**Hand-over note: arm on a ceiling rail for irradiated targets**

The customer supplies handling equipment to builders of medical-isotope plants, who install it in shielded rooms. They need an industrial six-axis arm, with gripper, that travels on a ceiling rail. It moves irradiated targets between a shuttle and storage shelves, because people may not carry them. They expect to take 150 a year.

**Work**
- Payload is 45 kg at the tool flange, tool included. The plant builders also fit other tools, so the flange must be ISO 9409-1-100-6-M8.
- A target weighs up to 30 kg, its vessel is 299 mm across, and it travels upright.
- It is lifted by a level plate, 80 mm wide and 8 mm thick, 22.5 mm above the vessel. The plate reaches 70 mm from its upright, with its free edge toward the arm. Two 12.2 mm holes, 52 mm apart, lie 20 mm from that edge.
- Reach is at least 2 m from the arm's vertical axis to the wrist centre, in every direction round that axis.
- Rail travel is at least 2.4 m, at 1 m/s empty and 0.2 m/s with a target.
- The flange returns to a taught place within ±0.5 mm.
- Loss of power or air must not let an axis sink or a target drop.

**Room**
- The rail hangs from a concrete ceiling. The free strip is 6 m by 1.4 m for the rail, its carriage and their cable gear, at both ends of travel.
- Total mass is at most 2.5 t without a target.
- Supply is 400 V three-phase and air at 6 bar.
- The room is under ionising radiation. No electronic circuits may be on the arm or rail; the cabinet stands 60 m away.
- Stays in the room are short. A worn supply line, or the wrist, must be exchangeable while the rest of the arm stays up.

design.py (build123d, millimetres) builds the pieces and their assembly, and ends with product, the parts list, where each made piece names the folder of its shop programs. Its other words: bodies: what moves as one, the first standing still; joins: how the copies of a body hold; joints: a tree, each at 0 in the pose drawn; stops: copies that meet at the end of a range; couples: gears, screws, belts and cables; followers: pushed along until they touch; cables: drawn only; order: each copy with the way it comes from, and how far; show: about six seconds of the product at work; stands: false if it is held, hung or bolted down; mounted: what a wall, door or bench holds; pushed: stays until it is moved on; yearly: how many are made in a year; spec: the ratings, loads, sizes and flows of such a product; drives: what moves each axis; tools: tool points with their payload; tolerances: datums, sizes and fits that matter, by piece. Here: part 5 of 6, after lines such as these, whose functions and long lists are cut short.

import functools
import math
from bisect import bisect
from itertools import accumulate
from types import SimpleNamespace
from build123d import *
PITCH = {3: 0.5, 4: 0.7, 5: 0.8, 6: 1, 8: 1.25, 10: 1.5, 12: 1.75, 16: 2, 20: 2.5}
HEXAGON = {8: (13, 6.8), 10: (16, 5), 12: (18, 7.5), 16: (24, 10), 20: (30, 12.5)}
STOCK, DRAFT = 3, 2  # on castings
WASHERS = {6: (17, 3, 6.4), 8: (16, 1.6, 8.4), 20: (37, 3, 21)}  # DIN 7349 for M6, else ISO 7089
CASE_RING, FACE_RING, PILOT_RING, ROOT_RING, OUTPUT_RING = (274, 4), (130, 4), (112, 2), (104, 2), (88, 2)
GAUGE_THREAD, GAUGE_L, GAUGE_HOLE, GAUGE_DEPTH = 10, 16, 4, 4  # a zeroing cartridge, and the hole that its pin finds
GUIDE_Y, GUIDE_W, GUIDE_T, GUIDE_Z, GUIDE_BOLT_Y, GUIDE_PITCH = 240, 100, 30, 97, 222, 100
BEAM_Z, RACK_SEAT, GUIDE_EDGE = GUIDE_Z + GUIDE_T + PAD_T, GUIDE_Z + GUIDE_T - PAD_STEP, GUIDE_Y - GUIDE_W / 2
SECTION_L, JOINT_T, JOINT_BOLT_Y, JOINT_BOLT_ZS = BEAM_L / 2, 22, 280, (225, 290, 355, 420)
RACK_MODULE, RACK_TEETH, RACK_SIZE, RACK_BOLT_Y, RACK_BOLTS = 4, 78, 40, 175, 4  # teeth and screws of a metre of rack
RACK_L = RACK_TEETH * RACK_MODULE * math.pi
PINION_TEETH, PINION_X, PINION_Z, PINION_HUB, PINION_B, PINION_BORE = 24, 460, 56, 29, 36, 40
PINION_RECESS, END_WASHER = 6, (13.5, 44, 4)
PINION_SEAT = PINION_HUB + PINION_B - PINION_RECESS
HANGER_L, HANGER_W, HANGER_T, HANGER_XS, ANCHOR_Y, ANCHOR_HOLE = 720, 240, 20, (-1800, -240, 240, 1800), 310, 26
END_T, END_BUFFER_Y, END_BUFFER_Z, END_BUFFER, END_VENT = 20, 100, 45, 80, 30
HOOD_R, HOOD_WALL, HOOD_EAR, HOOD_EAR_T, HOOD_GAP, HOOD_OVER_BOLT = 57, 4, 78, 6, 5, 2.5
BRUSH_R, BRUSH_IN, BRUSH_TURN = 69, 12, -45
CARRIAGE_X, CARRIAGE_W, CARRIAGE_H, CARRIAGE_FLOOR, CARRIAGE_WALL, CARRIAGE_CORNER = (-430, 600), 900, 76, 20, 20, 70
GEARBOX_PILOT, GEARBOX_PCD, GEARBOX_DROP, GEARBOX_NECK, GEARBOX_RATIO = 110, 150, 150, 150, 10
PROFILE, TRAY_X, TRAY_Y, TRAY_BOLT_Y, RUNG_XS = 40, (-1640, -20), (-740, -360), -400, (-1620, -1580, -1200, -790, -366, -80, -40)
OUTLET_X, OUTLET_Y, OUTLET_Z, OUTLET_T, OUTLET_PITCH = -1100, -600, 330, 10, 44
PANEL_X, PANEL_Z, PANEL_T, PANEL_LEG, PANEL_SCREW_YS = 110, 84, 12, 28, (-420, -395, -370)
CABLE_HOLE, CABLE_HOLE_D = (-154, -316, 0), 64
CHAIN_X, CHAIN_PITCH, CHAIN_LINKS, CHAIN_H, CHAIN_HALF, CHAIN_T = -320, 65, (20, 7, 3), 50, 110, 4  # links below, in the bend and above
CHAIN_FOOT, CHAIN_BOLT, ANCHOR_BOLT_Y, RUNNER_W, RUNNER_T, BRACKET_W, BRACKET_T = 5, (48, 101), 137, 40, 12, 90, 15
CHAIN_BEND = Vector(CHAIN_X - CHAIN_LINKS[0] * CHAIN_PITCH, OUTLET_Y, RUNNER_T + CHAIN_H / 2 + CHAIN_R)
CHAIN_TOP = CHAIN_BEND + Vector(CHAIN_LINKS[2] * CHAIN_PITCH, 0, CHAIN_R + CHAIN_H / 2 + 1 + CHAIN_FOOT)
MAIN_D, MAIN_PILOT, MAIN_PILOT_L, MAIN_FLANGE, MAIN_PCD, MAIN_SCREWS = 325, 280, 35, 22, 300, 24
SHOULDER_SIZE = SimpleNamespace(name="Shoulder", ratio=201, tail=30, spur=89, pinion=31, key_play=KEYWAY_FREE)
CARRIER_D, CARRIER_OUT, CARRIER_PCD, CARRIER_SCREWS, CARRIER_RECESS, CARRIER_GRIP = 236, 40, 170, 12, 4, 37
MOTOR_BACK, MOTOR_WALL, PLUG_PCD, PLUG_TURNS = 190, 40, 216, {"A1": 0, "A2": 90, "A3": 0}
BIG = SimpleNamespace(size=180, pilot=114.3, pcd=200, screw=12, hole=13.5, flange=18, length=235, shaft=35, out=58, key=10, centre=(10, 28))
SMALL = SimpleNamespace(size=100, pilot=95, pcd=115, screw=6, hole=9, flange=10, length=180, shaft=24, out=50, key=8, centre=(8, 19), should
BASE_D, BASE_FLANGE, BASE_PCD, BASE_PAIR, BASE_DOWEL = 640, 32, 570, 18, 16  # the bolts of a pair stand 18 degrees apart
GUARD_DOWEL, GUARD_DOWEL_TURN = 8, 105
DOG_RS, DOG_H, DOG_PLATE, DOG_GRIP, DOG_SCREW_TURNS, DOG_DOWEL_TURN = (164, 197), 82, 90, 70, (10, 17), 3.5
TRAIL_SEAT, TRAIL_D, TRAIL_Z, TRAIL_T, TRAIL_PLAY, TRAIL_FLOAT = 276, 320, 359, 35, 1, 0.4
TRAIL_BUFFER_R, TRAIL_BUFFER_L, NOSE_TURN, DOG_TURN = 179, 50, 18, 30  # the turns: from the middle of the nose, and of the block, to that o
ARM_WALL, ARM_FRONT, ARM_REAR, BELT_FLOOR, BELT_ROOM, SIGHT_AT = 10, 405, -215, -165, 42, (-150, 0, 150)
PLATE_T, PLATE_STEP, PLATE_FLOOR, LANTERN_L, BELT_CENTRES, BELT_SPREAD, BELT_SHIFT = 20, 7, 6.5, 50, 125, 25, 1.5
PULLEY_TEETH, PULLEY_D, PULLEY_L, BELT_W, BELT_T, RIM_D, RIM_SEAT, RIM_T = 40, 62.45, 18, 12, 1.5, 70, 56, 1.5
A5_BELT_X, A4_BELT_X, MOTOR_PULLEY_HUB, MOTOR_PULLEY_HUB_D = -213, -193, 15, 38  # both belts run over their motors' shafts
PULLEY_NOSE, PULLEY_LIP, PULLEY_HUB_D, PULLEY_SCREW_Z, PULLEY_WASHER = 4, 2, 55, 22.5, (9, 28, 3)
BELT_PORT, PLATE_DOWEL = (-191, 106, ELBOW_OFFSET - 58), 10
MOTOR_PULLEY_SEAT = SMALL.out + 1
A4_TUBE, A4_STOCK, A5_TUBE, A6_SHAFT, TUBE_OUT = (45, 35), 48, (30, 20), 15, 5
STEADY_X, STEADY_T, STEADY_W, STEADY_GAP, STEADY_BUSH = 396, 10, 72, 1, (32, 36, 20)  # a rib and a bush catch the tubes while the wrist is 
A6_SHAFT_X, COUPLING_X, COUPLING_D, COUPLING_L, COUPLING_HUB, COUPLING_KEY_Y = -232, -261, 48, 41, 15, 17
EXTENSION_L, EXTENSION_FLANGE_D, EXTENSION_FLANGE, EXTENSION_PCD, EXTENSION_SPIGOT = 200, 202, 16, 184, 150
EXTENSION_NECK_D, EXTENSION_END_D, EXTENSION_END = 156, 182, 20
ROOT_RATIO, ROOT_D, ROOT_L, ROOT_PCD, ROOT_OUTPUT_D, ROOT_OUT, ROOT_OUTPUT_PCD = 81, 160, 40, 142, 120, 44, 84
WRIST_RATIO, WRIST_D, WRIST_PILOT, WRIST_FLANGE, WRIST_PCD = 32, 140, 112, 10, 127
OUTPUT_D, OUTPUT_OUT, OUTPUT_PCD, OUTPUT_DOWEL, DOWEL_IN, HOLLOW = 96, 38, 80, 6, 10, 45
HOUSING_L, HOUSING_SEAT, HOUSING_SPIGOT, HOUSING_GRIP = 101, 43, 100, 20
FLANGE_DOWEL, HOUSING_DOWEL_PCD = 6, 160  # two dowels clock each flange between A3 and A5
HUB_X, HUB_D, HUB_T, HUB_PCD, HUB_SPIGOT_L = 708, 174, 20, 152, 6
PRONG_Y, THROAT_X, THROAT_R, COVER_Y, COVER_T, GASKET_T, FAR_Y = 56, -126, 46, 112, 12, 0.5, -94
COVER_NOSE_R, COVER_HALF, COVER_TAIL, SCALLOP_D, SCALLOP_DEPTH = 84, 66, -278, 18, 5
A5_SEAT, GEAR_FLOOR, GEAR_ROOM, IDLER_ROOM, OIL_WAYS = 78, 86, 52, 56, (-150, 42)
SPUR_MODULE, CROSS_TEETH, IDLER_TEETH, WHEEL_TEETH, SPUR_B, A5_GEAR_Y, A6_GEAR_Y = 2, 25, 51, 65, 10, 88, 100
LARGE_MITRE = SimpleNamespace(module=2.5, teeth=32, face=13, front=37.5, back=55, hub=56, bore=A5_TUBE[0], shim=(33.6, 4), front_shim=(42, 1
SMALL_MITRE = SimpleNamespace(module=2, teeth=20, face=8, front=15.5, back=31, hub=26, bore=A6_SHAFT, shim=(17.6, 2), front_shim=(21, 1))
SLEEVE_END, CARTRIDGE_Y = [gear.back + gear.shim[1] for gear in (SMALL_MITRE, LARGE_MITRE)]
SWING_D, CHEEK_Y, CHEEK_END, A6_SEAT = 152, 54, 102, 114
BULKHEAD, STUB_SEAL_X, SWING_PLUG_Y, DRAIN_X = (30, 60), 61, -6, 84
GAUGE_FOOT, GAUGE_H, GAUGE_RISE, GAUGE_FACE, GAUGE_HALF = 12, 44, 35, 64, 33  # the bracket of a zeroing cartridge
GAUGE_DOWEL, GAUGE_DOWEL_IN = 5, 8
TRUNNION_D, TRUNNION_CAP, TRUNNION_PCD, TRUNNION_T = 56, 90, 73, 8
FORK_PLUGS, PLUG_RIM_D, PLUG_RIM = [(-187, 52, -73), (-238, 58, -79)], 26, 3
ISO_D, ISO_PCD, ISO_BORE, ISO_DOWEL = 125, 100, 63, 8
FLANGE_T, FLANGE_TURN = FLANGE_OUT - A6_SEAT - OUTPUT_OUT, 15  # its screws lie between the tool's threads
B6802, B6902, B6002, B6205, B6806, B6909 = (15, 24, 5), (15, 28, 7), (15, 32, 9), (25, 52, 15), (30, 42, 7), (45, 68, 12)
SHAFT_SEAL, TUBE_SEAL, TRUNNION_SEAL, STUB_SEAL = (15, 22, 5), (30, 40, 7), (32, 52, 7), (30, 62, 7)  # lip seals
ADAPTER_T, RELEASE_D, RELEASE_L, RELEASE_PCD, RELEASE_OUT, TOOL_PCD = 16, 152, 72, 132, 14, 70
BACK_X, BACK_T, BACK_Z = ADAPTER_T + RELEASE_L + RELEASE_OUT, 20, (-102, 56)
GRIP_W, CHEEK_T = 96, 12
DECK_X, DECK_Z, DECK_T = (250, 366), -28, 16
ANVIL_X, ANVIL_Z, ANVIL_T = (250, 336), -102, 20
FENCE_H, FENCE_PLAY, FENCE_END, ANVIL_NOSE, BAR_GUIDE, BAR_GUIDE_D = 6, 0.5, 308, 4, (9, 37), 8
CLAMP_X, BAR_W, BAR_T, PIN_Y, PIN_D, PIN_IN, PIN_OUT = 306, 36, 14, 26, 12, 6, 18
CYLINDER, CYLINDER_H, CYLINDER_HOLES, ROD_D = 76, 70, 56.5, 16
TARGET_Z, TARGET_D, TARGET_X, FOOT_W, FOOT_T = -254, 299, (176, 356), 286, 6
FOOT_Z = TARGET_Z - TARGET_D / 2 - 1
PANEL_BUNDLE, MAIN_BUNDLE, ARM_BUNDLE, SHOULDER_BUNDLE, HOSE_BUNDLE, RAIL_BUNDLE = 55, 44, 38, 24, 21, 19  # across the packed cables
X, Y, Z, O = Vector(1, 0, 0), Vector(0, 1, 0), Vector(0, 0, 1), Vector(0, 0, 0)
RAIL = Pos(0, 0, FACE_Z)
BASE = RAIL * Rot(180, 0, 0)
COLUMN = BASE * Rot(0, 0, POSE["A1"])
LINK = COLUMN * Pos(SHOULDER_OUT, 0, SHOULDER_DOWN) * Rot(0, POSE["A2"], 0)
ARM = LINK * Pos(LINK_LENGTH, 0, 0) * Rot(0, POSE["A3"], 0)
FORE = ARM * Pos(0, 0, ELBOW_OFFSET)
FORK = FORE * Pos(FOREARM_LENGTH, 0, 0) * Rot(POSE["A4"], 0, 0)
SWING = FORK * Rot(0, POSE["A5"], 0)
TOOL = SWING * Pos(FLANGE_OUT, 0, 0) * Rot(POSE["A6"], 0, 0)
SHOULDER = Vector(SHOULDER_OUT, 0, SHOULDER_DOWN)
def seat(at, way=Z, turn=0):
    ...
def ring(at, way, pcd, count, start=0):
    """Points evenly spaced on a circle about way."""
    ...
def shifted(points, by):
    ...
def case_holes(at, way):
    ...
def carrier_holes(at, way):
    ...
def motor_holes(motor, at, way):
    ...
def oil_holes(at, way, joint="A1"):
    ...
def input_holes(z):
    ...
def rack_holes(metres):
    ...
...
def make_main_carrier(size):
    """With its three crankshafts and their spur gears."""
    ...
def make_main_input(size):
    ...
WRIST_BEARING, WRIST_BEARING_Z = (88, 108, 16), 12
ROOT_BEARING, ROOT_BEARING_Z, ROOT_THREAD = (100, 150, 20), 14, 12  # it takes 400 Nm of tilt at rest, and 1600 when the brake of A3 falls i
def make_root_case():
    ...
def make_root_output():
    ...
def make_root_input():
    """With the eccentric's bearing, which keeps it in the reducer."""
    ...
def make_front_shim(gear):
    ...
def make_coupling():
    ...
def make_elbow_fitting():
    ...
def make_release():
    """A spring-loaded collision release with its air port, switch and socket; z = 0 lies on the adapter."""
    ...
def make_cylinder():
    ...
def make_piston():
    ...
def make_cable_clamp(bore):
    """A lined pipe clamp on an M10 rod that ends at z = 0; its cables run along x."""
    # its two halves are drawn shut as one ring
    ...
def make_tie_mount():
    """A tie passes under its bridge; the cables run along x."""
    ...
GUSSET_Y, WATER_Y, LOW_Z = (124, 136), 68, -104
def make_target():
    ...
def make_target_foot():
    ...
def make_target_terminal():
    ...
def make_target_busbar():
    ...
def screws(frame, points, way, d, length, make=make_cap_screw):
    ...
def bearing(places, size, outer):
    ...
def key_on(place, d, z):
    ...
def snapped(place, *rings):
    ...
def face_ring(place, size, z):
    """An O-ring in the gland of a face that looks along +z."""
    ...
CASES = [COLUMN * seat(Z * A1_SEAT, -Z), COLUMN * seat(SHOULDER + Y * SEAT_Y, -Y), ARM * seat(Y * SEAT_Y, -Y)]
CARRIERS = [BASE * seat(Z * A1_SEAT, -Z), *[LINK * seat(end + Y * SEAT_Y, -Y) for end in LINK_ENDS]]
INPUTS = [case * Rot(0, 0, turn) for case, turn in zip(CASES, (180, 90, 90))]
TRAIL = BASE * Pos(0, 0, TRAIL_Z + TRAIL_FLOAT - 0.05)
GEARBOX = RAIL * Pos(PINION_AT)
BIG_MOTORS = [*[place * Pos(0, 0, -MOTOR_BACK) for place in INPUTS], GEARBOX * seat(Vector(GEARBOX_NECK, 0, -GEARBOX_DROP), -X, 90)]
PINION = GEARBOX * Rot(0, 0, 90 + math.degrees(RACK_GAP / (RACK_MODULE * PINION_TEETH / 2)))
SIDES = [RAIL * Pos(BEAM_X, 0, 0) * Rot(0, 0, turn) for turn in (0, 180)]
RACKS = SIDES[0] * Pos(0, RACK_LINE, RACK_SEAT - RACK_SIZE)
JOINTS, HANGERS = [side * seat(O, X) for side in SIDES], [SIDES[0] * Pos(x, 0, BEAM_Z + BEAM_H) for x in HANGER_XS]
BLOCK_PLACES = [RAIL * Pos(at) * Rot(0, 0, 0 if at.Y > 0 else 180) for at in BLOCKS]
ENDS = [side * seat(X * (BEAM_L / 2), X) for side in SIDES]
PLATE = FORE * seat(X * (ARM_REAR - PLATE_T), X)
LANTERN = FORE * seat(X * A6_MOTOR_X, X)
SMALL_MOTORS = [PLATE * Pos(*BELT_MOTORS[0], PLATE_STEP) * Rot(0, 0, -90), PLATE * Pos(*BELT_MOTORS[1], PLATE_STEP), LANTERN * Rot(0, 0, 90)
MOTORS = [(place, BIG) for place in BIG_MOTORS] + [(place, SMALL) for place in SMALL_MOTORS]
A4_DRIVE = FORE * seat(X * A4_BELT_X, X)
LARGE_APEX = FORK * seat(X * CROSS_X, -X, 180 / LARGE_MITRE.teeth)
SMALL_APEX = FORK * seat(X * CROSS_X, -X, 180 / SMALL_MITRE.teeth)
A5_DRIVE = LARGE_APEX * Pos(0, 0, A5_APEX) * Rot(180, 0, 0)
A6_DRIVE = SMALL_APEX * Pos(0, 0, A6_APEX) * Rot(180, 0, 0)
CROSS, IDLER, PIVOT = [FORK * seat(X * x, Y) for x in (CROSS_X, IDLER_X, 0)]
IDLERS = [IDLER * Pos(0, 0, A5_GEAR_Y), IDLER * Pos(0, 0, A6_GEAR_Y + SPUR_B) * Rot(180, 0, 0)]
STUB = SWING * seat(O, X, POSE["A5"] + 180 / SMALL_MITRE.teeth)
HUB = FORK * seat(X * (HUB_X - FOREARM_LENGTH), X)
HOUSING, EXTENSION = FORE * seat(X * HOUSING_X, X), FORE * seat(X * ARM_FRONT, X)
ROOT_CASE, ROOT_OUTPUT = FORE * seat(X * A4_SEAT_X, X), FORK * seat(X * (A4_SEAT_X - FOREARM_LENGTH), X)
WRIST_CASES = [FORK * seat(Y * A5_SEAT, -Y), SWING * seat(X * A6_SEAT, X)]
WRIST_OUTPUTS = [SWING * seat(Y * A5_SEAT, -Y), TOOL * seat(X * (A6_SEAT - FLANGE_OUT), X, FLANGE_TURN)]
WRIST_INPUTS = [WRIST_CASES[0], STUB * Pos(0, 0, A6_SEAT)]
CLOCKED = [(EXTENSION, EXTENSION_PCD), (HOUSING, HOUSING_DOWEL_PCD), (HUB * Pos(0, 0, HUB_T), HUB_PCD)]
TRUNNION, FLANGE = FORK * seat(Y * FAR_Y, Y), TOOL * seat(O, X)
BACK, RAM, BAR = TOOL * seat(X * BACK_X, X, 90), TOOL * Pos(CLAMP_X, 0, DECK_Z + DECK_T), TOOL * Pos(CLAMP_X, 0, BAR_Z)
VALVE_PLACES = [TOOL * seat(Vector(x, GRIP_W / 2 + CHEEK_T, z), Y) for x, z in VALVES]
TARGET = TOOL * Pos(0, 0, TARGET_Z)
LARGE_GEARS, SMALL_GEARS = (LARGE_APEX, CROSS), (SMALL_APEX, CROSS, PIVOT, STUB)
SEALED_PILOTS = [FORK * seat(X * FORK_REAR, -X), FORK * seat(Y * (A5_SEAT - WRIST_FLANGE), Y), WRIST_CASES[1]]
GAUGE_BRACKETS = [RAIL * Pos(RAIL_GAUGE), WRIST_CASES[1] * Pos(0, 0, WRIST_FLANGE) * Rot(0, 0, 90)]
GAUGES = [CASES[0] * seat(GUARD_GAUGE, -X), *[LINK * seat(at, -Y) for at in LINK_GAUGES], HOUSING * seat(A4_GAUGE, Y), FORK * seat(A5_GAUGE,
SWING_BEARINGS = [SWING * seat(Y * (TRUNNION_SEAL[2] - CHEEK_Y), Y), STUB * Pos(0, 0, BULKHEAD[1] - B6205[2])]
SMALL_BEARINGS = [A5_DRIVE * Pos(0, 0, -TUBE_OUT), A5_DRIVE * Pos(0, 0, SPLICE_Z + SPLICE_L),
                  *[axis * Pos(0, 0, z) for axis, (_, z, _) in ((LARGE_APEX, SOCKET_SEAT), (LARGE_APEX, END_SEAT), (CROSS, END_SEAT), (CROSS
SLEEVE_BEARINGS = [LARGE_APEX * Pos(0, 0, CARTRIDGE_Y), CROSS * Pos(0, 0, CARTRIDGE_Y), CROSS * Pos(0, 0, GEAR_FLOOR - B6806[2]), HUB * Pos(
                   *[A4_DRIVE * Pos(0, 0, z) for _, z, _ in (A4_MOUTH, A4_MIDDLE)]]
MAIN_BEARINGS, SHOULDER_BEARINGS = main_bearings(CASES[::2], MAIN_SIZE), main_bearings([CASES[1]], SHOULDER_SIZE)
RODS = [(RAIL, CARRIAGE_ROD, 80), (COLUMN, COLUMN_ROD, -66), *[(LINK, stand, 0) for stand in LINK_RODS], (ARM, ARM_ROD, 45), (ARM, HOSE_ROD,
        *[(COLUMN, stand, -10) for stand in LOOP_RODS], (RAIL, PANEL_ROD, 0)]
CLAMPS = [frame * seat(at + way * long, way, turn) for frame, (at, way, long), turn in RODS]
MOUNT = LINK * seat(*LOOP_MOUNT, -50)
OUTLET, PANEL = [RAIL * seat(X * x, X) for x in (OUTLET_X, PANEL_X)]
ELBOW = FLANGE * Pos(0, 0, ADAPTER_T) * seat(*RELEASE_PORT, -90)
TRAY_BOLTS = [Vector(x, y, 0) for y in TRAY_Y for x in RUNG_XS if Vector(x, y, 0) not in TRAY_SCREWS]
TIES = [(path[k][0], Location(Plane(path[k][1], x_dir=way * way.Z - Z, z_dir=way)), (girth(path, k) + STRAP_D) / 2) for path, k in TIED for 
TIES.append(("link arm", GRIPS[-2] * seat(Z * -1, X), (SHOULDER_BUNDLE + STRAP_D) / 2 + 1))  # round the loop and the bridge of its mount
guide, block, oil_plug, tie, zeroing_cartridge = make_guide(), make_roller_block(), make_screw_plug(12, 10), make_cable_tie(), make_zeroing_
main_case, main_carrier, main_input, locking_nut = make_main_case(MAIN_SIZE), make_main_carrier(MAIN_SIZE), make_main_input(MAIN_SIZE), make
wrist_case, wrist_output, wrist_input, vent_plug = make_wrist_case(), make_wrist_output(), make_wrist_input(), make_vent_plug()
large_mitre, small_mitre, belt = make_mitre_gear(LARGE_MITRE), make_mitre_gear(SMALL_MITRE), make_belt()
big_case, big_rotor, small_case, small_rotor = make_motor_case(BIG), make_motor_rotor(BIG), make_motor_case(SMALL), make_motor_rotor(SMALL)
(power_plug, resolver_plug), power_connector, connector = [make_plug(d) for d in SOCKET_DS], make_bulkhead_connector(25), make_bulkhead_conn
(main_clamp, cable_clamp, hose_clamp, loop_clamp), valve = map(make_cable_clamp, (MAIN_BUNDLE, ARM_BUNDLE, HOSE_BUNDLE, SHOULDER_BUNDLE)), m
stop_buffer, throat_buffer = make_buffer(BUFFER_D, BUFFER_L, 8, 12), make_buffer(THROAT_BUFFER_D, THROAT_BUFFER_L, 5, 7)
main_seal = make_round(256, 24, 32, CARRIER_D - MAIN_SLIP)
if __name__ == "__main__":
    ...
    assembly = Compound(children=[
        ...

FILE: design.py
        *[JOINTS[0] * seat(at - Z * JOINT_T, -Z) * make_nut(16, 14.8) for at in JOINT_BOLTS],  # Joint nut
        *[JOINTS[0] * Pos(at - Z * 20) * make_dowel(BASE_DOWEL, 40) for at in JOINT_DOWELS],  # Joint dowel
        *[place * make_ceiling_plate() for place in HANGERS],  # Ceiling plate
        *[s for place in HANGERS for s in screws(place, shifted(JACK_SCREWS, Z * (HANGER_T - 30)), -Z, 16, 30, make_set_screw)],  # Levelling screw
        *[end * make_end_plate() for end in ENDS],  # End plate
        OUTLET * make_connector_plate(),  # Connector plate-1
        *[OUTLET * seat(OUTLETS[k], -Z) * power_connector for k in POWER_SLOTS],  # Power connector
        *[OUTLET * seat(OUTLETS[k], -Z) * connector for k in SIGNAL_SLOTS],  # Bulkhead connector
        *[OUTLET * seat(OUTLETS[k], -Z) * connector for k in AIR_SLOTS],  # Air coupling
        OUTLET * seat(EARTH_STUD, -Z) * make_washer(8),  # Earth washer-1
        *screws(OUTLET, [EARTH_STUD - Z * WASHERS[8][1]], -Z, 8, 12),  # Earth screw
        RAIL * Pos(CHAIN_TOP) * make_chain_bracket(),  # Chain bracket-1
        *[end * seat((side * END_BUFFER_Y, END_BUFFER_Z, 0), -Z) * make_buffer(END_BUFFER, END_BUFFER, 12, END_T) for end in ENDS for side in (-1, 1)],  # End buffer
        *[side * Pos(0, GUIDE_Y, GUIDE_Z) * guide for side in SIDES],  # Guide
        *[s for side in SIDES for s in screws(side, [(x, GUIDE_BOLT_Y, GUIDE_Z) for x in GUIDE_XS], -Z, 12, 45, make_hex_bolt)],  # Guide bolt
        RACKS * Pos(0.5 * RACK_L, 0, 0) * make_rack(3),  # Long rack-1
        RACKS * Pos(-1.5 * RACK_L, 0, 0) * make_rack(1),  # Short rack-1
        *screws(SIDES[0], [(x, RACK_BOLT_Y, RACK_SEAT - RACK_SIZE + 11) for x in rack_holes(4)], -Z, 10, 45),  # Rack screw
        RAIL * make_carriage(),  # Carriage-1
        *[place * block for place in BLOCK_PLACES],  # Roller block
        *screws(RAIL, [Vector(at.X, at.Y, BLOCK_SEAT) + h for at in BLOCKS for h in BLOCK_HOLES], -Z, 12, 40),  # Block screw
        GEARBOX * make_gearbox_case(),  # Rail gearbox-1
        PINION * make_gearbox_output(),  # Rail gearbox output-1
        BIG_MOTORS[3] * make_gearbox_input(),  # Rail gearbox input-1
        *screws(RAIL, GEARBOX_SCREWS, Z, 12, 40),  # Gearbox screw
        PINION * Pos(0, 0, PINION_Z) * make_pinion(),  # Pinion-1
        PINION * Pos(0, 0, PINION_Z + PINION_SEAT) * make_round(END_WASHER[1], 0, END_WASHER[2], END_WASHER[0]),  # Pinion washer-1
        *screws(PINION, [Z * (PINION_Z + PINION_SEAT + END_WASHER[2])], Z, 12, 25, make_hex_bolt),  # Pinion bolt
        GEARBOX * Pos(0, 0, CARRIAGE_FLOOR) * make_pinion_hood(),  # Pinion hood-1
        *[GEARBOX * Pos(at + Z * (CARRIAGE_FLOOR + HOOD_EAR_T)) * make_washer(6) for at in HOOD_SCREWS],  # Hood washer
        *screws(GEARBOX, shifted(HOOD_SCREWS, Z * (CARRIAGE_FLOOR + HOOD_EAR_T + WASHERS[6][1])), Z, 6, 20),  # Hood screw
        GEARBOX * seat(Z * (CARRIAGE_FLOOR + BRUSH_Z) + BRUSH_WAY * BRUSH_R, BRUSH_WAY) * make_grease_brush(),  # Grease brush-1
        *[place * make_gauge_bracket() for place in GAUGE_BRACKETS],  # Gauge bracket
        *[s for place in GAUGE_BRACKETS for s in screws(place, shifted(GAUGE_SCREWS, Z * GAUGE_FOOT), Z, 6, 20)],  # Bracket screw
        *[place * seat(at + Z * GAUGE_DOWEL_IN, -Z) * make_dowel(GAUGE_DOWEL, WRIST_FLANGE + 2 * GAUGE_DOWEL_IN) for place in GAUGE_BRACKETS for at in GAUGE_DOWELS],  # Bracket dowel
        *[place * zeroing_cartridge for place in GAUGES],  # Zeroing cartridge
        *[RAIL * Pos(x, 0, -PROFILE / 2) * Rot(0, 0, 90) * make_tray_rung() for x in RUNG_XS],  # Tray rung
        *[RAIL * Pos(0, y, -1.5 * PROFILE) * make_tray_side() for y in TRAY_Y],  # Tray side
        *screws(RAIL, shifted(TRAY_BOLTS, Z * -2 * PROFILE), -Z, 8, 90),  # Tray bolt
        *[RAIL * Pos(at) * locking_nut for at in TRAY_BOLTS],  # Tray nut
        *screws(RAIL, shifted(TRAY_SCREWS[:3], Z * -2 * PROFILE), -Z, 8, 100),  # Long tray screw
        *screws(RAIL, shifted(TRAY_SCREWS[3:], Z * -PROFILE), -Z, 8, 55),  # Short tray screw
        *[RAIL * Pos(0, y, 0) * make_chain_runner() for y in RUNNER_YS],  # Chain runner
        PANEL * make_connector_panel(),  # Connector panel-1
        *screws(RAIL, shifted(PANEL_SCREWS, Z * -PANEL_LEG), -Z, 6, 40),  # Panel screw
        *[PANEL * seat(COUPLERS[k], -Z) * make_coupler(25) for k in POWER_SLOTS],  # Power coupler
        *[PANEL * seat(COUPLERS[k], -Z) * make_coupler(20) for k in SIGNAL_SLOTS],  # Signal coupler
        *[PANEL * seat(COUPLERS[k], -Z) * make_coupler(20) for k in AIR_SLOTS],  # Air coupler
        *[PANEL * Pos(EARTH_BOLT + Z * z) * make_washer(8) for z in (-WASHERS[8][1], PANEL_T)],  # Earth washer
        *screws(PANEL, [EARTH_BOLT - Z * WASHERS[8][1]], -Z, 8, 25),  # Earth bolt
        PANEL * Pos(EARTH_BOLT + Z * (PANEL_T + WASHERS[8][1])) * locking_nut,  # Earth nut-1
        RAIL * Pos(CABLE_HOLE) * make_grommet(),  # Grommet-1
        *screws(RAIL, [(x, y, -PROFILE) for y in RUNNER_YS for x in RUNNER_XS], -Z, 8, 50),  # Runner screw
        RAIL * Pos(CHAIN_BEND) * make_drag_chain(),  # Drag chain-1
        RAIL * Pos(CHAIN_TOP) * make_chain_anchor(),  # Chain anchor-1
        *screws(RAIL, [(CHAIN_X + CHAIN_BOLT[0], OUTLET_Y + side * CHAIN_BOLT[1], RUNNER_T + CHAIN_FOOT) for side in (-1, 1)], Z, 8, 16),  # Chain screw
        *screws(RAIL, [CHAIN_TOP + Vector(0, side * ANCHOR_BOLT_Y, -CHAIN_FOOT) for side in (-1, 1)], -Z, 8, 16),  # Chain screw
        BASE * make_base(),  # Base-1
        *[BASE * Pos(at + Z * BASE_FLANGE) * make_washer(20) for at in BASE_BOLTS],  # Base washer
        *screws(BASE, shifted(BASE_BOLTS, Z * (BASE_FLANGE + WASHERS[20][1])), Z, 20, 70, make_hex_bolt),  # Base bolt
        RAIL * Pos(BASE_DOWELS[0] - Z * 20) * make_dowel(BASE_DOWEL, 40),  # Base dowel-1
        RAIL * Pos(BASE_DOWELS[1]) * make_diamond_pin(),  # Diamond pin-1
        TRAIL * make_trailing_ring(),  # Trailing ring-1
        *[TRAIL * seat(at, way) * make_buffer(TRAIL_T, TRAIL_BUFFER_L, 8, 12) for at, way in TRAIL_BUFFERS],  # Ring buffer
        *[s for at, way in TRAIL_SCREWS for s in screws(BASE, [at], way, 5, 8)],  # Ring screw
        COLUMN * make_column(),  # Column-1
        CASES[0] * make_stop_block(),  # Stop block-1
        *[CASES[0] * Pos(at - Z * 20) * make_dowel(BASE_DOWEL, 40) for at in DOG_DOWELS],  # Stop dowel
        *screws(CASES[0], shifted(DOG_SCREWS, Z * DOG_GRIP), Z, 12, 90),  # Stop screw
        CASES[0] * make_guard_ring(),  # Guard ring-1
        *screws(COLUMN, shifted(GUARD_SCREWS, Z * -11), -Z, 8, 25),  # Guard screw
        *[CASES[0] * Pos(at - Z * DOWEL_IN) * make_dowel(GUARD_DOWEL, 2 * DOWEL_IN) for at in GUARD_DOWELS],  # Guard dowel
        CASES[1] * Pos(SIZE_PIN - Z * DOWEL_IN) * make_dowel(GUARD_DOWEL, 3 * DOWEL_IN),  # Reducer pin-1
        LINK * make_link_arm(),  # Link arm-1
        ARM * make_arm_housing(),  # Arm housing-1
        *[case * main_case for case in CASES[::2]],  # Main reducer case
        *[place * main_carrier for place in CARRIERS[::2]],  # Main reducer carrier
        *[place * main_input for place in INPUTS[::2]],  # Main reducer input gear
        *bearing(MAIN_BEARINGS, MAIN_BEARING, True),  # Main bearing outer ring
        *bearing(MAIN_BEARINGS, MAIN_BEARING, False),  # Main bearing inner ring
        *[case * main_seal for case in CASES[::2]],  # Main lip seal
        CASES[1] * make_main_case(SHOULDER_SIZE),  # Shoulder reducer case-1
        CARRIERS[1] * make_main_carrier(SHOULDER_SIZE),  # Shoulder reducer carrier-1
        INPUTS[1] * make_main_input(SHOULDER_SIZE),  # Shoulder reducer input gear-1
        *bearing(SHOULDER_BEARINGS, MAIN_BEARING, True),  # Shoulder bearing outer ring
        *bearing(SHOULDER_BEARINGS, MAIN_BEARING, False),  # Shoulder bearing inner ring
        CASES[1] * main_seal,  # Shoulder lip seal-1
        *[case * Pos(0, 0, O_RING_Z) * make_o_ring(CASE_RING) for case in CASES],  # Case O-ring
        *[face_ring(place, FACE_RING, CARRIER_OUT) for place in CARRIERS],  # Face O-ring
        *[face_ring(place, FACE_RING, 0) for place in BIG_MOTORS],  # Face O-ring
        *[s for case in CASES for s in screws(case, case_holes(Z * MAIN_FLANGE, Z), Z, 10, 40)],  # Case screw
        *[s for place in CARRIERS for s in screws(place, carrier_holes(Z * (CARRIER_OUT + CARRIER_GRIP), Z), Z, 16, 60)],  # Carrier screw
        *[s for place in INPUTS[::2] for s in screws(place, [Z * INPUT_TOP], Z, 10, 100)],  # Input gear screw
        *screws(INPUTS[1], [Z * (INPUT_TOP - SHOULDER_SIZE.tail)], Z, 10, 70),  # Short input gear screw
        *[case * seat(at, -Z) * oil_plug for case, joint in zip(CASES, PLUG_TURNS) for at in oil_holes(Z * (-MOTOR_BACK - STOCK), Z, joint)],  # Oil plug
        FORK * seat(FORK_PLUGS[0], -Z) * oil_plug,  # Oil plug-7
        BASE * seat(BASE_VENT, VENT_WAY) * oil_plug,  # Oil plug-8
        *[SWING * seat(at, way) * oil_plug for at, way in SWING_PLUGS],  # Oil plug
        *[place * vent_plug for place in (FORK * seat(FORK_PLUGS[1], -Z), SWING * seat(*SWING_VENT))],  # Vent plug
        *[place * big_case for place in BIG_MOTORS],  # Main motor case

        *[place * make_motor_stator(BIG) for place in BIG_MOTORS],  # Main motor stator
        *[place * make_motor_brake(BIG) for place in BIG_MOTORS],  # Main motor brake
        *[place * make_motor_resolver(BIG) for place in BIG_MOTORS],  # Main motor resolver
        *[place * big_rotor for place in BIG_MOTORS],  # Main motor rotor
        *[s for place in BIG_MOTORS for s in screws(place, motor_holes(BIG, Z * -BIG.flange, Z), -Z, 12, 40)],  # Main motor screw
        *[COLUMN * seat(*stop_seat(SHOULDER, *stop)) * stop_buffer for stop in A2_STOPS],  # Stop buffer
        *[ARM * seat(*stop_seat(O, *stop)) * stop_buffer for stop in A3_STOPS],  # Stop buffer
        ARM * seat(Vector(SIGHT_AT) - Y * 98, -Y) * make_pressure_valve(),  # Pressure valve-1
        COLUMN * seat(*BREATHER) * make_breather(),  # Breather-1
        PLATE * make_motor_plate(),  # Motor plate-1
        *screws(PLATE, [(y, z, PLATE_T - PLATE_FLOOR) for y, z in PLATE_SCREWS], -Z, 8, 20),  # Plate screw
        *[PLATE * Pos(y, z, PLATE_T - DOWEL_IN) * make_dowel(PLATE_DOWEL, 2 * DOWEL_IN) for y, z in PLATE_DOWELS],  # Plate dowel
        ARM * seat(BELT_PORT, Y) * make_screw_plug(24, 12),  # Port plug-1
        *screws(PLATE, [KEY_WAY], Y, 8, 8, make_set_screw),  # Plate plug
        LANTERN * make_lantern(),  # Lantern-1
        *[place * small_case for place in SMALL_MOTORS],  # Wrist motor case
        *[place * make_motor_stator(SMALL) for place in SMALL_MOTORS],  # Wrist motor stator
        *[place * make_motor_brake(SMALL) for place in SMALL_MOTORS],  # Wrist motor brake
        *[place * make_motor_resolver(SMALL) for place in SMALL_MOTORS],  # Wrist motor resolver
        *[place * small_rotor for place in SMALL_MOTORS],  # Wrist motor rotor
        *[place * seat(at, -Z) * make_washer(6) for place in SMALL_MOTORS for at in motor_holes(SMALL, Z * -SMALL.flange, Z)],  # Motor washer
        *[s for place in SMALL_MOTORS[:2] for s in screws(place, motor_holes(SMALL, Z * (-SMALL.flange - WASHERS[6][1]), Z), -Z, 6, 25)],  # Wrist motor screw
        *screws(SMALL_MOTORS[2], motor_holes(SMALL, Z * (-SMALL.flange - WASHERS[6][1]), Z), -Z, 6, 80),  # Lantern screw
        *[place * seat(sockets(size)[0], Y) * power_plug for place, size in MOTORS],  # Motor plug
        *[place * seat(sockets(size)[1], Y) * resolver_plug for place, size in MOTORS],  # Resolver plug
        *[place * make_motor_pulley() for place in SMALL_MOTORS[:2]],  # Motor pulley
        *[place * Pos(0, 0, MOTOR_PULLEY_SEAT) * make_round(PULLEY_WASHER[1], 0, PULLEY_WASHER[2], PULLEY_WASHER[0]) for place in SMALL_MOTORS[:2]],  # Pulley washer
        *[s for place in SMALL_MOTORS[:2] for s in screws(place, [Z * (MOTOR_PULLEY_SEAT + PULLEY_WASHER[2])], Z, 8, 20)],  # Pulley screw
        *screws(A4_DRIVE, [(0, PULLEY_HUB_D / 2, PULLEY_SCREW_Z)], Y, 5, 5, make_set_screw),  # Pulley set screw
        *[FORE * seat(X * (x + (PULLEY_L - BELT_W) / 2), X, -90 + side * BELT_SPREAD) * belt for x, side in ((A4_BELT_X, -1), (A5_BELT_X, 1))],  # Belt
        A4_DRIVE * make_a4_pulley(),  # A4 pulley-1
        A5_DRIVE * make_a5_pulley(),  # A5 pulley-1
        *[place * Pos(0, 0, z) * make_pulley_rim() for place in (A4_DRIVE, A5_DRIVE) for z in (0, PULLEY_L - RIM_T)],  # Pulley rim
        SMALL_MOTORS[2] * Pos(0, 0, COUPLING_X - A6_MOTOR_X) * make_coupling(),  # Coupling-1
        A4_DRIVE * make_a4_tube(),  # A4 tube-1
        A4_DRIVE * make_a4_rear_tube(),  # A4 rear tube-1
        A5_DRIVE * make_a5_tube(),  # A5 tube-1
        A6_DRIVE * make_a6_shaft(),  # A6 shaft-1
        A5_DRIVE * make_a5_rear_tube(),  # A5 rear tube-1
        A4_DRIVE * Pos(0, 0, A4_TUBE_L) * make_round(STEADY_BUSH[1], -STEADY_BUSH[2], 0, STEADY_BUSH[0]),  # Steady bush-1
        LARGE_APEX * make_a5_socket(),  # A5 socket-1
        SMALL_APEX * make_a6_socket(),  # A6 socket-1
        LARGE_APEX * Pos(0, 0, END_SEAT[2]) * make_lip_seal(SHAFT_SEAL),  # Shaft seal-1
        *snapped(STUB, STUB_RING),  # Large snap ring
        *snapped(A5_DRIVE, *A5_RINGS),  # Middle snap ring
        *[r for place in LARGE_GEARS for r in snapped(place, LARGE_RING)],  # Middle snap ring
        *snapped(A6_DRIVE, A6_RING),  # Small snap ring
        *[r for place in SMALL_GEARS for r in snapped(place, SMALL_RING)],  # Small snap ring
        *bearing([FORE * seat(X * BELT_FLOOR, X)], B6909, True),  # Tube bearing outer ring
        *bearing([FORE * seat(X * BELT_FLOOR, X)], B6909, False),  # Tube bearing inner ring
        *[ARM * seat(at, -X) * make_washer(6) for at in KEEPERS],  # Keeper washer
        *screws(ARM, shifted(KEEPERS, X * -WASHERS[6][1]), -X, 6, 20),  # Keeper screw
        *[place * Pos(at) * make_dowel(FLANGE_DOWEL, 2 * DOWEL_IN) for place, pcd in CLOCKED for at in ring(Z * -DOWEL_IN, Z, pcd, 2)],  # Flange dowel
        EXTENSION * make_extension(),  # Extension-1
        *screws(EXTENSION, ring(Z * EXTENSION_FLANGE, Z, EXTENSION_PCD, 16, 11.25), Z, 8, 30),  # Extension screw
        HOUSING * make_wrist_housing(),  # Wrist housing-1
        *screws(HOUSING, wrist_holes(Z * -EXTENSION_END, Z, False), -Z, 8, 35),  # Housing screw
        ROOT_CASE * make_root_case(),  # Root reducer case-1
        ROOT_OUTPUT * make_root_output(),  # Root reducer output-1
        ROOT_CASE * make_root_input(),  # Root reducer input-1
        *bearing([ROOT_CASE * Pos(0, 0, ROOT_BEARING_Z)], ROOT_BEARING, True),  # Root bearing outer ring
        *bearing([ROOT_CASE * Pos(0, 0, ROOT_BEARING_Z)], ROOT_BEARING, False),  # Root bearing inner ring
        ROOT_CASE * make_round(ROOT_BEARING[1], ROOT_L - 5, ROOT_L, ROOT_OUTPUT_D),  # Root lip seal-1
        face_ring(ROOT_OUTPUT, ROOT_RING, ROOT_OUT),  # Root O-ring-1
        *[place * wrist_case for place in WRIST_CASES],  # Wrist reducer case
        *[place * wrist_output for place in WRIST_OUTPUTS],  # Wrist reducer output
        *[place * wrist_input for place in WRIST_INPUTS],  # Wrist reducer input
        *bearing([place * Pos(0, 0, WRIST_BEARING_Z) for place in WRIST_CASES], WRIST_BEARING, True),  # Crossed roller outer ring
        *bearing([place * Pos(0, 0, WRIST_BEARING_Z) for place in WRIST_CASES], WRIST_BEARING, False),  # Crossed roller inner ring
        *[place * make_round(WRIST_BEARING[1], 29, 34, OUTPUT_D) for place in WRIST_CASES],  # Wrist lip seal
        *[face_ring(place, OUTPUT_RING, OUTPUT_OUT) for place in WRIST_OUTPUTS],  # Output O-ring
        *[face_ring(place, PILOT_RING, 0) for place in SEALED_PILOTS],  # Pilot O-ring
        *screws(ROOT_CASE, root_holes(Z * -HOUSING_GRIP), -Z, 8, 30),  # A4 case screw
        *screws(WRIST_CASES[0], wrist_holes(O, Z, False), -Z, 6, 20),  # Wrist case screw
        *screws(WRIST_CASES[1], wrist_holes(Z * WRIST_FLANGE, Z, False), Z, 6, 20),  # Wrist case screw
        HUB * make_fork_hub(),  # Fork hub-1
        HUB * Pos(0, 0, HUB_SEAL) * make_lip_seal(TUBE_SEAL),  # Tube seal-1
        *[ROOT_OUTPUT * Pos(at) * make_spring_pin(OUTPUT_DOWEL, 2 * DOWEL_IN) for at in output_holes(Z * (ROOT_OUT - DOWEL_IN), Z, pcd=ROOT_OUTPUT_PCD).dowels],  # Output dowel
        *[place * Pos(at) * make_spring_pin(OUTPUT_DOWEL, 2 * DOWEL_IN) for place in WRIST_OUTPUTS for at in output_holes(Z * (OUTPUT_OUT - DOWEL_IN), Z).dowels],  # Output dowel
        *screws(ROOT_OUTPUT, output_holes(O, Z, pcd=ROOT_OUTPUT_PCD).plain, -Z, 8, 60),  # A4 output screw
        *screws(HUB, ring(Z * 7, Z, HUB_PCD, 12, 15), -Z, 6, 25),  # Fork screw
        FORK * make_fork(),  # Fork-1
        *[FORK * seat(*throat_seat(side)) * throat_buffer for side in (-1, 1)],  # Throat buffer
        *[place * large_mitre for place in LARGE_GEARS],  # Large mitre gear
        *[place * small_mitre for place in SMALL_GEARS],  # Small mitre gear
        *[place * Pos(0, 0, LARGE_MITRE.back) * make_large_shim() for place in LARGE_GEARS],  # Large shim
        A5_DRIVE * Pos(0, 0, PULLEY_L) * make_large_shim(),  # Large shim-3
        *[place * Pos(0, 0, SMALL_MITRE.back) * make_small_shim() for place in SMALL_GEARS],  # Small shim
        *[IDLER * Pos(0, 0, z) * make_small_shim() for z in (GEAR_FLOOR, A6_GEAR_Y + SPUR_B)],  # Small shim
        *[place * make_front_shim(LARGE_MITRE) for place in LARGE_GEARS],  # Large front shim
        *[place * make_front_shim(SMALL_MITRE) for place in SMALL_GEARS],  # Small front shim
        CROSS * make_cartridge(),  # Cartridge-1
        *screws(CROSS, cartridge_holes(Z * GEAR_FLOOR, Z), Z, 4, 16),  # Cartridge screw
        CROSS * make_cross_sleeve(),  # Cross sleeve-1
        PIVOT * make_input_sleeve(),  # Input sleeve-1
        *screws(PIVOT, input_holes(SLEEVE_TOP - 3.5), Z, 3, 16),  # Sleeve screw
        CROSS * make_pinion_shaft(),  # Pinion shaft-1
        PIVOT * make_gear_shaft(),  # Gear shaft-1
        IDLER * make_idler_pin(),  # Idler pin-1
        *[place * make_idler() for place in IDLERS],  # Idler
        STUB * make_a6_stub(),  # A6 stub-1
        STUB * Pos(0, 0, STUB_SEAL_X) * make_lip_seal(STUB_SEAL),  # Stub seal-1
        *bearing(SMALL_BEARINGS, B6802, True),  # Shaft bearing outer ring
        *bearing(SMALL_BEARINGS, B6802, False),  # Shaft bearing inner ring
        *bearing([PIVOT * Pos(0, 0, SLEEVE_END)], B6002, True),  # Pivot bearing outer ring
        *bearing([PIVOT * Pos(0, 0, SLEEVE_END)], B6002, False),  # Pivot bearing inner ring
        *bearing(SLEEVE_BEARINGS, B6806, True),  # Sleeve bearing outer ring
        *bearing(SLEEVE_BEARINGS, B6806, False),  # Sleeve bearing inner ring
        *bearing(IDLERS, B6902, True),  # Idler bearing outer ring
        *bearing(IDLERS, B6902, False),  # Idler bearing inner ring
        key_on(A4_DRIVE, A4_TUBE[0], A4_KEY),  # Key-1
        key_on(A5_DRIVE, A5_TUBE[0], A5_KEY),  # Key-2
        *[key_on(place, A5_TUBE[0], LARGE_KEY) for place in LARGE_GEARS],  # Key
        *[key_on(place, HOLLOW, INPUT_KEY) for place in WRIST_INPUTS],  # Key
        *[key_on(place, A6_SHAFT, SMALL_KEY) for place in SMALL_GEARS],  # Key
        FORK * seat(Y * COVER_Y, Y) * make_cover_gasket(),  # Cover gasket-1
        FORK * seat(Y * (COVER_Y + GASKET_T), Y) * make_gear_cover(),  # Gear cover-1
        *screws(FORK, [(x, COVER_Y + GASKET_T + COVER_T - SCALLOP_DEPTH, z) for x, z in COVER_SCREWS], Y, 5, 16),  # Cover screw
        SWING * make_swing_body(),  # Swing body-1
        *screws(WRIST_OUTPUTS[0], output_holes(O, Z).plain, -Z, 6, 50),  # A5 output screw
        SWING * seat(Y * -CHEEK_Y, Y) * make_lip_seal(TRUNNION_SEAL),  # Trunnion seal-1
        TRUNNION * make_trunnion(),  # Trunnion-1
        *screws(TRUNNION, ring(Z * -TRUNNION_T, Z, TRUNNION_PCD, 6), -Z, 6, 20),  # Trunnion screw
        *bearing(SWING_BEARINGS, B6205, True),  # Swing bearing outer ring
        *bearing(SWING_BEARINGS, B6205, False),  # Swing bearing inner ring
        FLANGE * make_tool_flange(),  # Tool flange-1
        *screws(FLANGE, output_holes(Z * -7, Z, FLANGE_TURN).threads, Z, 6, 25),  # A6 output screw
        FLANGE * Pos(0, ISO_PCD / 2, -8) * make_dowel(ISO_DOWEL, 20),  # Tool dowel-1
        FLANGE * make_adapter(),  # Adapter-1
        *screws(FLANGE, ring(Z * (ADAPTER_T - 8), Z, ISO_PCD, 6), Z, 8, 20),  # Adapter screw
        FLANGE * Pos(0, 0, ADAPTER_T) * make_release(),  # Collision release-1
        *screws(FLANGE, ring(Z * (ADAPTER_T + 18), Z, RELEASE_PCD, 6, 30), Z, 6, 30),  # Release screw
        ELBOW * make_elbow_fitting(),  # Elbow fitting-1
        BACK * make_back_plate(),  # Back plate-1
        *screws(BACK, ring(Z * BACK_T, Z, TOOL_PCD, 6, 30), Z, 8, 35),  # Back plate screw
        TOOL * seat(Y * (GRIP_W / 2 + CHEEK_T), -Y) * make_cheek(),  # Cheek-1
        TOOL * seat(Y * (-GRIP_W / 2), -Y) * make_far_cheek(),  # Far cheek-1
        *[s for way in (Y, -Y) for s in screws(TOOL, [Vector(x, 0, z) + way * ((GRIP_W + CHEEK_T) / 2) for x, z in CHEEK_SCREWS], way, 6, 20)],  # Cheek screw
        TOOL * Pos(0, 0, DECK_Z) * make_deck(),  # Deck-1
        RAM * seat((*BAR_GUIDE, 0), -Z) * make_dowel(BAR_GUIDE_D, 60),  # Guide pin-1
        TOOL * Pos(0, 0, ANVIL_Z) * make_anvil(),  # Anvil-1
        RAM * make_cylinder(),  # Clamp cylinder-1
        RAM * make_piston(),  # Clamp piston-1
        *screws(RAM, shifted(CYLINDER_SCREWS, Z * (CYLINDER_H - 12)), Z, 6, 70),  # Cylinder screw
        BAR * make_clamp_bar(),  # Clamp bar-1
        *[BAR * Pos(0, side * PIN_Y, 0) * make_clamp_pin() for side in (-1, 1)],  # Clamp pin
        *screws(BAR, [(0, side * PIN_Y, BAR_T) for side in (-1, 1)], Z, 6, 20),  # Pin screw
        *screws(BAR, [Z * 9], -Z, 8, 20),  # Rod screw
        *[place * valve for place in VALVE_PLACES],  # Air valve
        *[s for place in VALVE_PLACES for s in screws(place, [(u, 0, 18) for u in VALVE_HOLES], Z, 4, 25)],  # Valve screw
        CLAMPS[0] * make_round(10, -CARRIAGE_ROD[2] - ROD_IN, 0),  # Long clamp rod-1
        *[place * make_round(10, -ARM_ROD[2] - ROD_IN, 0) for place in CLAMPS[1:]],  # Clamp rod
        RAIL * seat(*CARRIAGE_ROD[:2]) * make_clamp_post(),  # Clamp post-1
        *[place * main_clamp for place in CLAMPS[:2]],  # Main cable clamp
        *[place * cable_clamp for place in CLAMPS[2:5]],  # Cable clamp
        *[place * hose_clamp for place in CLAMPS[5:8]],  # Hose clamp
        *[place * loop_clamp for place in CLAMPS[8:10]],  # Loop clamp
        CLAMPS[10] * make_cable_clamp(PANEL_BUNDLE),  # Harness clamp-1
        MOUNT * make_tie_mount(),  # Tie mount-1
        *screws(MOUNT, [Z * MOUNT_FOOT], Z, 5, 12),  # Mount screw
        *[place * Pos(0, 0, -12 - HEXAGON[10][1]) * make_nut(10) for place in CLAMPS],  # Lock nut
        *[frame * seat(at, way) * make_nut(10) for frame, (at, way, _), _ in RODS[1:]],  # Lock nut
        *[place * Pos(radius, 0, 0) * tie for _, place, radius in TIES],  # Cable tie
        TARGET * make_target(),  # Target vessel-1
        TOOL * Pos(0, 0, FOOT_Z) * make_target_foot(),  # Target foot-1
        TARGET * Pos(TARGET_X[1], 0, LOW_Z) * make_target_terminal(),  # Target terminal-1
        TARGET * Pos(TARGET_X[1], 100, 52) * make_target_busbar(),  # Target busbar-1
    ])


# ================================================================ the product
def n(name, *numbers):
    return [f"{name}-{k}" for k in numbers or (1,)]


def batch(name, count, which=0):
    return n(name, *range(which * count + 1, (which + 1) * count + 1))


def both(name, *numbers):
    return n(name + " outer ring", *numbers) + n(name + " inner ring", *numbers)


def made(name, material, finish, **more):
    return {name: {"folder": name.lower().replace(" ", "_"), "material": material, "finish": finish, **more}}


def bought(name, label, finish=None, grams=None, material=None, **more):
    given = {"finish": finish, "grams": grams, "material": material or ("steel" if grams else None)}
    return {name: {"bought": label, **{k: v for k, v in given.items() if v}, **more}}


def threads(points, way, d, depth, male=False, pitch=None):
    return [{"male": male, "d": d, "pitch": pitch or PITCH[d], "from": list(p), "to": list(Vector(p) - way * depth)} for p in points]


def rod_threads(*rods):
    return [thread for at, way, _ in rods for thread in threads([at], way, 10, ROD_IN)]

def motor_pieces(name, label, size, grams):
    plugs = [thread for at, d in zip(sockets(size), SOCKET_DS) for thread in threads([at], Y, d, 8, True, 1)]
    return {**bought(name + " case", label, "black paint", grams[0], "aluminium", threads=plugs), **bought(name + " stator", label, "copper", grams[1]),
            **bought(name + " brake", label, "zinc steel", grams[2]), **bought(name + " resolver", label, "brass", grams[3]), **bought(name + " rotor", label, "steel", grams[4], threads=threads([Z * size.out], Z, *size.centre))}


def ring_pieces(name, label, grams):
    return {**bought(name + " outer ring", label, "steel", round(0.45 * grams, 1)), **bought(name + " inner ring", label, "steel", round(0.55 * grams, 1))}


ORANGE, BLACK, SILVER = "#e0620d paint", "black paint", "#b4b6b8 paint"
IRON, A356, S355, ALU, GEAR_STEEL = "ductile iron", "aluminium A356", "structural steel S355", "aluminium 6061-T6", "case-hardening steel 16MnCr5"
MAIN_REDUCER = "two-stage cycloidal reducer size 380, 162:1, 3724 Nm, with main bearings and lip seal"
SHOULDER_REDUCER = "two-stage cycloidal reducer size 500, 201:1, 4900 Nm, with main bearings and lip seal, flange drilled 9 for a pin"
ROOT_REDUCER = "hollow-shaft cycloidal reducer size 160, 81:1, 400 Nm, splined input, sealed and greased for life, with crossed-roller bearing for 1650 Nm of tilt, 3300 in an emergency stop"
WRIST_REDUCER = "hollow-shaft cycloidal reducer size 140, 32:1, 245 Nm, sealed and greased for life, with crossed-roller bearing for 780 Nm of tilt"
RAIL_GEARBOX = "right-angle bevel planetary gearbox 10:1, 600 Nm, with keyed input hub"
RAIL_GUIDE = "track roller guide 100 x 30: hardened flat rail with gauge hole, and three-roller block with eccentric studs"
AIR_CYLINDER = "double-acting compact air cylinder 63 x 25, 10 bar, non-rotating, with a 90 N extending spring and two reed switches"
DRAG_CHAIN = "steel drag chain, pitch 65, radius 145, 220 inside, 30 links, with end brackets and strain relief"
TARGET_UNIT = "isotope target unit, 27 kg"
CLAMP_KINDS = {PANEL_BUNDLE: ("Harness clamp", "54 to 58", 110), MAIN_BUNDLE: ("Main cable clamp", "40 to 46", 95), ARM_BUNDLE: ("Cable clamp", "32 to 38", 85),
               SHOULDER_BUNDLE: ("Loop clamp", "20 to 25", 65), HOSE_BUNDLE: ("Hose clamp", "17 to 22", 60)}
# Screws are class 10.9, and all carry a locking and sealing coat to DIN 267-27, which also shuts the threads that go through.
CAP_SCREWS = {"Earth screw": "M8x12", "Hood screw": "M6x20", "Ring screw": "M5x8", "Runner screw": "M8x50", "Chain screw": "M8x16", "Sleeve screw": "M3x16",
              "Stop screw": "M12x90", "Pulley screw": "M8x20", "Keeper screw": "M6x20", "Cartridge screw": "M4x16", "Panel screw": "M6x40", "Earth bolt": "M8x25", "Mount screw": "M5x12",
              "Rack screw": "M10x45", "Block screw": "M12x40", "Gearbox screw": "M12x40", "Tray bolt": "M8x90", "Long tray screw": "M8x100", "Short tray screw": "M8x55",
              "Guard screw": "M8x25", "Case screw": "M10x40", "Carrier screw": "M16x60", "Input gear screw": "M10x100", "Short input gear screw": "M10x70", "Main motor screw": "M12x40", "Plate screw": "M8x20",
              "Wrist motor screw": "M6x25", "Lantern screw": "M6x80", "Extension screw": "M8x30", "Housing screw": "M8x35", "A4 case screw": "M8x30", "Wrist case screw": "M6x20",
              "A4 output screw": "M8x60", "Fork screw": "M6x25", "Cover screw": "M5x16", "Bracket screw": "M6x20", "A5 output screw": "M6x50", "Trunnion screw": "M6x20", "A6 output screw": "M6x25",
              "Adapter screw": "M8x20", "Release screw": "M6x30", "Back plate screw": "M8x35", "Cheek screw": "M6x20", "Cylinder screw": "M6x70", "Rod screw": "M8x20", "Pin screw": "M6x20", "Valve screw": "M4x25"}
SCREW_FINISH = {"Case screw": ORANGE, "Extension screw": ORANGE, **dict.fromkeys(list(CAP_SCREWS)[list(CAP_SCREWS).index("Cover screw"):], "zinc steel")}
PIECES = [
    made("Beam", S355, BLACK), made("Guide pad", S355, BLACK), made("Ceiling plate", S355, BLACK), made("End plate", S355, BLACK), made("Connector plate", S355, BLACK),
    made("Joint plate", S355, BLACK), made("Trailing ring", "wear steel 450 HB", "blackened steel"), made("Stop block", S355, "blackened steel"), made("Gauge bracket", ALU, "aluminium"),
    made("Chain bracket", S355, BLACK), made("Chain runner", ALU, "aluminium"), made("Pinion hood", "PA12", "black plastic"), made("Clamp post", ALU, "aluminium"), made("Connector panel", ALU, "aluminium"),
    made("Carriage", IRON, ORANGE, threads=rod_threads(CARRIAGE_ROD, COIL_ROD, PANEL_ROD)), made("Pinion", GEAR_STEEL, "steel"), made("Tray side", "aluminium 6063-T6", "aluminium"), made("Tray rung", "aluminium 6063-T6", "aluminium"),
    made("Base", IRON, ORANGE), made("Guard ring", A356, BLACK), made("Column", IRON, ORANGE, threads=rod_threads(COLUMN_ROD, *LOOP_RODS)), made("Link arm", IRON, ORANGE, threads=rod_threads(*LINK_RODS)), made("Arm housing", A356, ORANGE, threads=rod_threads(ARM_ROD, HOSE_ROD)),
    made("Motor plate", ALU, ORANGE), made("Lantern", ALU, BLACK), made("Motor pulley", ALU, "aluminium"), made("A4 pulley", ALU, "aluminium"), made("A5 pulley", ALU, "aluminium"),
    made("Pulley rim", "steel C45", "steel"), made("A4 tube", "steel C45", "steel"), made("A4 rear tube", "steel C45", "steel"), made("A5 tube", "steel C45", "steel"), made("A6 shaft", "steel C45", "steel"), made("A5 rear tube", "hardened shaft steel", "steel"),
    made("Extension", A356, ORANGE), made("Wrist housing", ALU, SILVER), made("Fork hub", "aluminium 7075-T6", SILVER), made("Fork", A356, SILVER), made("Gear cover", ALU, SILVER),
    made("Cover gasket", "card", "dark grey plastic"), made("Swing body", A356, "#85878a paint"), made("Trunnion", "stainless steel 303", "stainless steel"), made("Tool flange", "stainless steel 303", "stainless steel"),
    made("Cross sleeve", GEAR_STEEL, "steel"), made("Input sleeve", GEAR_STEEL, "steel"), made("Gear shaft", GEAR_STEEL, "steel"), made("Idler", GEAR_STEEL, "steel"),
    made("A5 socket", GEAR_STEEL, "steel"), made("A6 socket", GEAR_STEEL, "steel"), made("Pinion shaft", GEAR_STEEL, "steel"),
    made("Idler pin", "alloy steel 42CrMo4", "steel"), made("Cartridge", "aluminium 7075-T6", "aluminium"), made("Large shim", "brass C360", "brass"), made("Small shim", "brass C360", "brass"), made("A6 stub", "alloy steel 42CrMo4", "steel"),
    made("Adapter", ALU, "aluminium"), made("Back plate", ALU, "aluminium", threads=threads([Vector(BACK_Z[1], 0, BACK_T / 2)], X, 10, ROD_IN)), made("Cheek", ALU, "aluminium"), made("Far cheek", ALU, "aluminium"), made("Deck", ALU, "aluminium"),
    made("Anvil", "stainless steel 303", "stainless steel"), made("Clamp bar", "stainless steel 303", "stainless steel"), made("Clamp pin", "stainless steel 303", "stainless steel"),
    *[bought(name, "ISO4762 " + size, SCREW_FINISH.get(name)) for name, size in CAP_SCREWS.items()],
    bought("Guide bolt", "ISO4017 M12x45"), bought("Base bolt", "ISO4017 M20x70"), bought("Base washer", "ISO7089 M20"), bought("Tray nut", "ISO7040 M8"), bought("Lock nut", "ISO4035 M10"),
    bought("Base dowel", "ISO2338 16x40"), bought("Tool dowel", "ISO2338 8x20"), bought("Long clamp rod", "ROD M10x150"), bought("Clamp rod", "ROD M10x40"),
    bought("Diamond pin", "hardened diamond locating pin, shank 16 p6 x 20, head 16 d7 x 20", "steel", 47),
    bought("Joint bolt", "ISO4017 M16x65"), bought("Joint nut", "ISO4032 M16"), bought("Levelling screw", "ISO4026 M16x30"),
    bought("Output dowel", "slotted spring pin ISO 13337, 6 x 20", "blackened steel", 1.8, "spring steel"), bought("Plate dowel", "ISO2338 10x20"), bought("Guide pin", "ISO2338 8x60"),
    bought("Joint dowel", "ISO2338 16x40"), bought("Stop dowel", "ISO2338 16x40"), bought("Guard dowel", "ISO2338 8x20"), bought("Reducer pin", "ISO2338 8x30"), bought("Flange dowel", "ISO2338 6x20"), bought("Bracket dowel", "ISO2338 5x26"),
    bought("Earth washer", "ISO7089 M8"), bought("Earth nut", "ISO7040 M8"), *[bought(name + " washer", "thick washer DIN 7349, 6.4 x 17 x 3", "zinc steel", 4.6) for name in ("Motor", "Hood", "Keeper")],
    bought("Plate plug", "ISO4026 M8x8"), bought("Key", "parallel key DIN 6885 A 5 x 5 x 14", "steel", 3),
    *[bought(size + " front shim", "shim ring DIN 988, {} x {} x {}".format(gear.bore, *gear.front_shim), "steel", grams) for size, gear, grams in (("Large", LARGE_MITRE, 5.3), ("Small", SMALL_MITRE, 1.3))],
    *[bought(name + " seal", "rotary lip seal {} x {} x {}".format(*size), "black rubber", grams, "rubber FKM") for name, size, grams in (("Shaft", SHAFT_SEAL, 2.5), ("Tube", TUBE_SEAL, 8), ("Trunnion", TRUNNION_SEAL, 17), ("Stub", STUB_SEAL, 28))],
    bought("Zeroing cartridge", "zeroing gauge cartridge M10 with sprung pin and cap", "zinc steel", 16, threads=threads([O], Z, GAUGE_THREAD, GAUGE_L, True)),
    bought("Grease brush", "lubricating brush with grease nipple, self-forming thread M10 x 1", "zinc steel", 14, threads=threads([O], Z, 10, BRUSH_IN, True, -1)),
    bought("Port plug", "taper screw plug DIN 906 M24 x 1.5", "zinc steel", 36, threads=threads([O], Z, 24, 12, True, 1.5)),
    *[bought(size + " snap ring", f"snap ring WR{d}, a circlip for a shaft of {d}", "blackened steel", grams, "spring steel", flexible=True) for size, d, grams in (("Small", 15, 0.8), ("Middle", 30, 2.6), ("Large", 45, 3.8))],
    *[bought(name + " O-ring", "ORING {}x{}".format(*size), "black rubber", material="rubber NBR") for name, size in (("Case", CASE_RING), ("Face", FACE_RING), ("Pilot", PILOT_RING), ("Root", ROOT_RING), ("Output", OUTPUT_RING))],
    bought("Drag chain", DRAG_CHAIN, "zinc steel", 7800), bought("Chain anchor", DRAG_CHAIN, "zinc steel", 700),
    bought("Oil plug", "taper screw plug DIN 906 M12 x 1.5", "zinc steel", 7, threads=threads([O], Z, 12, 10, True, 1.5)),
    bought("Vent plug", "breather plug, taper thread M12 x 1.5 as DIN 906, with a sprung valve that opens at 0.2 bar", "zinc steel", 7, threads=threads([O], Z, 12, 10, True, 1.5)),
    bought("Pressure valve", "pressure relief and purge valve M12 x 1.5", "stainless steel", 110, threads=threads([O], Z, 12, 12, True, 1.5)),
    bought("Breather", "gearbox breather with filter cap, taper thread M12 x 1.5", "zinc steel", 55, threads=threads([O], Z, 12, 10, True, 1.5)),
    bought("Elbow fitting", "push-in elbow M5 for a tube of 4, 10 bar", "black plastic", 4, "PA6", threads=threads([O], Z, 5, 5, True)),
    bought("End buffer", "cellular polyurethane buffer 80 x 80, 700 J, with M12 stud", "black rubber", 350, "TPU", threads=threads([O], Z, 12, END_T, True)),
    bought("Stop buffer", "polyurethane impact buffer 40 x 28 with M8 stud", "black rubber", 60, "TPU", threads=threads([O], Z, 8, 12, True)),
    bought("Ring buffer", "polyurethane impact buffer 35 x 50, 250 J over 30 mm, with M8 stud", "black rubber", 75, "TPU", threads=threads([O], Z, 8, 12, True)),
    bought("Throat buffer", "polyurethane buffer 18 x 16 with M5 stud", "white plastic", 6, "TPU", threads=threads([O], Z, 5, 7, True)),
    bought("Guide", RAIL_GUIDE, "steel", 92000), bought("Roller block", RAIL_GUIDE, "dark grey paint", 11000, threads=threads(BLOCK_HOLES, -Z, 12, 28)),
    bought("Long rack", "hardened rack, module 4, 40 x 40 x 2940", "steel", 31500), bought("Short rack", "hardened rack, module 4, 40 x 40 x 980", "steel", 10500),
    bought("Rail gearbox", RAIL_GEARBOX, BLACK, 22000, threads=threads(motor_holes(BIG, Vector(GEARBOX_NECK, 0, -GEARBOX_DROP), X), X, 12, 24) + threads(ring(O, Z, GEARBOX_PCD, 4, 45), Z, 12, 24)),
    bought("Pinion washer", "large washer ISO 7094 M12, 13.5 x 44 x 4", "zinc steel", 43), bought("Pinion bolt", "ISO4017 M12x25"), bought("Pulley set screw", "ISO4026 M5x5"),
    bought("Pulley washer", "large washer ISO 7094 M8, 9 x 28 x 3", "zinc steel", 13),
    bought("Rail gearbox output", RAIL_GEARBOX, "steel", 4600, threads=threads([Z * GEARBOX_END], Z, 12, 28)), bought("Rail gearbox input", RAIL_GEARBOX, "steel", 1800),
    bought("Main reducer case", MAIN_REDUCER, ORANGE, 12500), bought("Main reducer carrier", MAIN_REDUCER, "steel", 26000, threads=threads(carrier_holes(Z * CARRIER_OUT, Z), Z, 16, 30)),
    bought("Main reducer input gear", MAIN_REDUCER, "steel", 1300), ring_pieces("Main bearing", MAIN_REDUCER, 1550), bought("Main lip seal", MAIN_REDUCER, "black rubber", 120, "rubber FKM"),
    bought("Shoulder reducer case", SHOULDER_REDUCER, ORANGE, 16500), bought("Shoulder reducer carrier", SHOULDER_REDUCER, "steel", 35000, threads=threads(carrier_holes(Z * CARRIER_OUT, Z), Z, 16, 30)),
    bought("Shoulder reducer input gear", SHOULDER_REDUCER, "steel", 1000), ring_pieces("Shoulder bearing", SHOULDER_REDUCER, 1550), bought("Shoulder lip seal", SHOULDER_REDUCER, "black rubber", 120, "rubber FKM"),
    bought("Root reducer case", ROOT_REDUCER, "steel", 1700, threads=threads(root_holes(O), -Z, 8, ROOT_THREAD)), bought("Root reducer output", ROOT_REDUCER, "steel", 1800),
    bought("Root reducer input", ROOT_REDUCER, "steel", 400), ring_pieces("Root bearing", ROOT_REDUCER, 1450), bought("Root lip seal", ROOT_REDUCER, "black rubber", 50, "rubber FKM"),
    bought("Wrist reducer case", WRIST_REDUCER, "steel", 1200, threads=threads(wrist_holes(O, Z, True), -Z, 6, WRIST_FLANGE)),
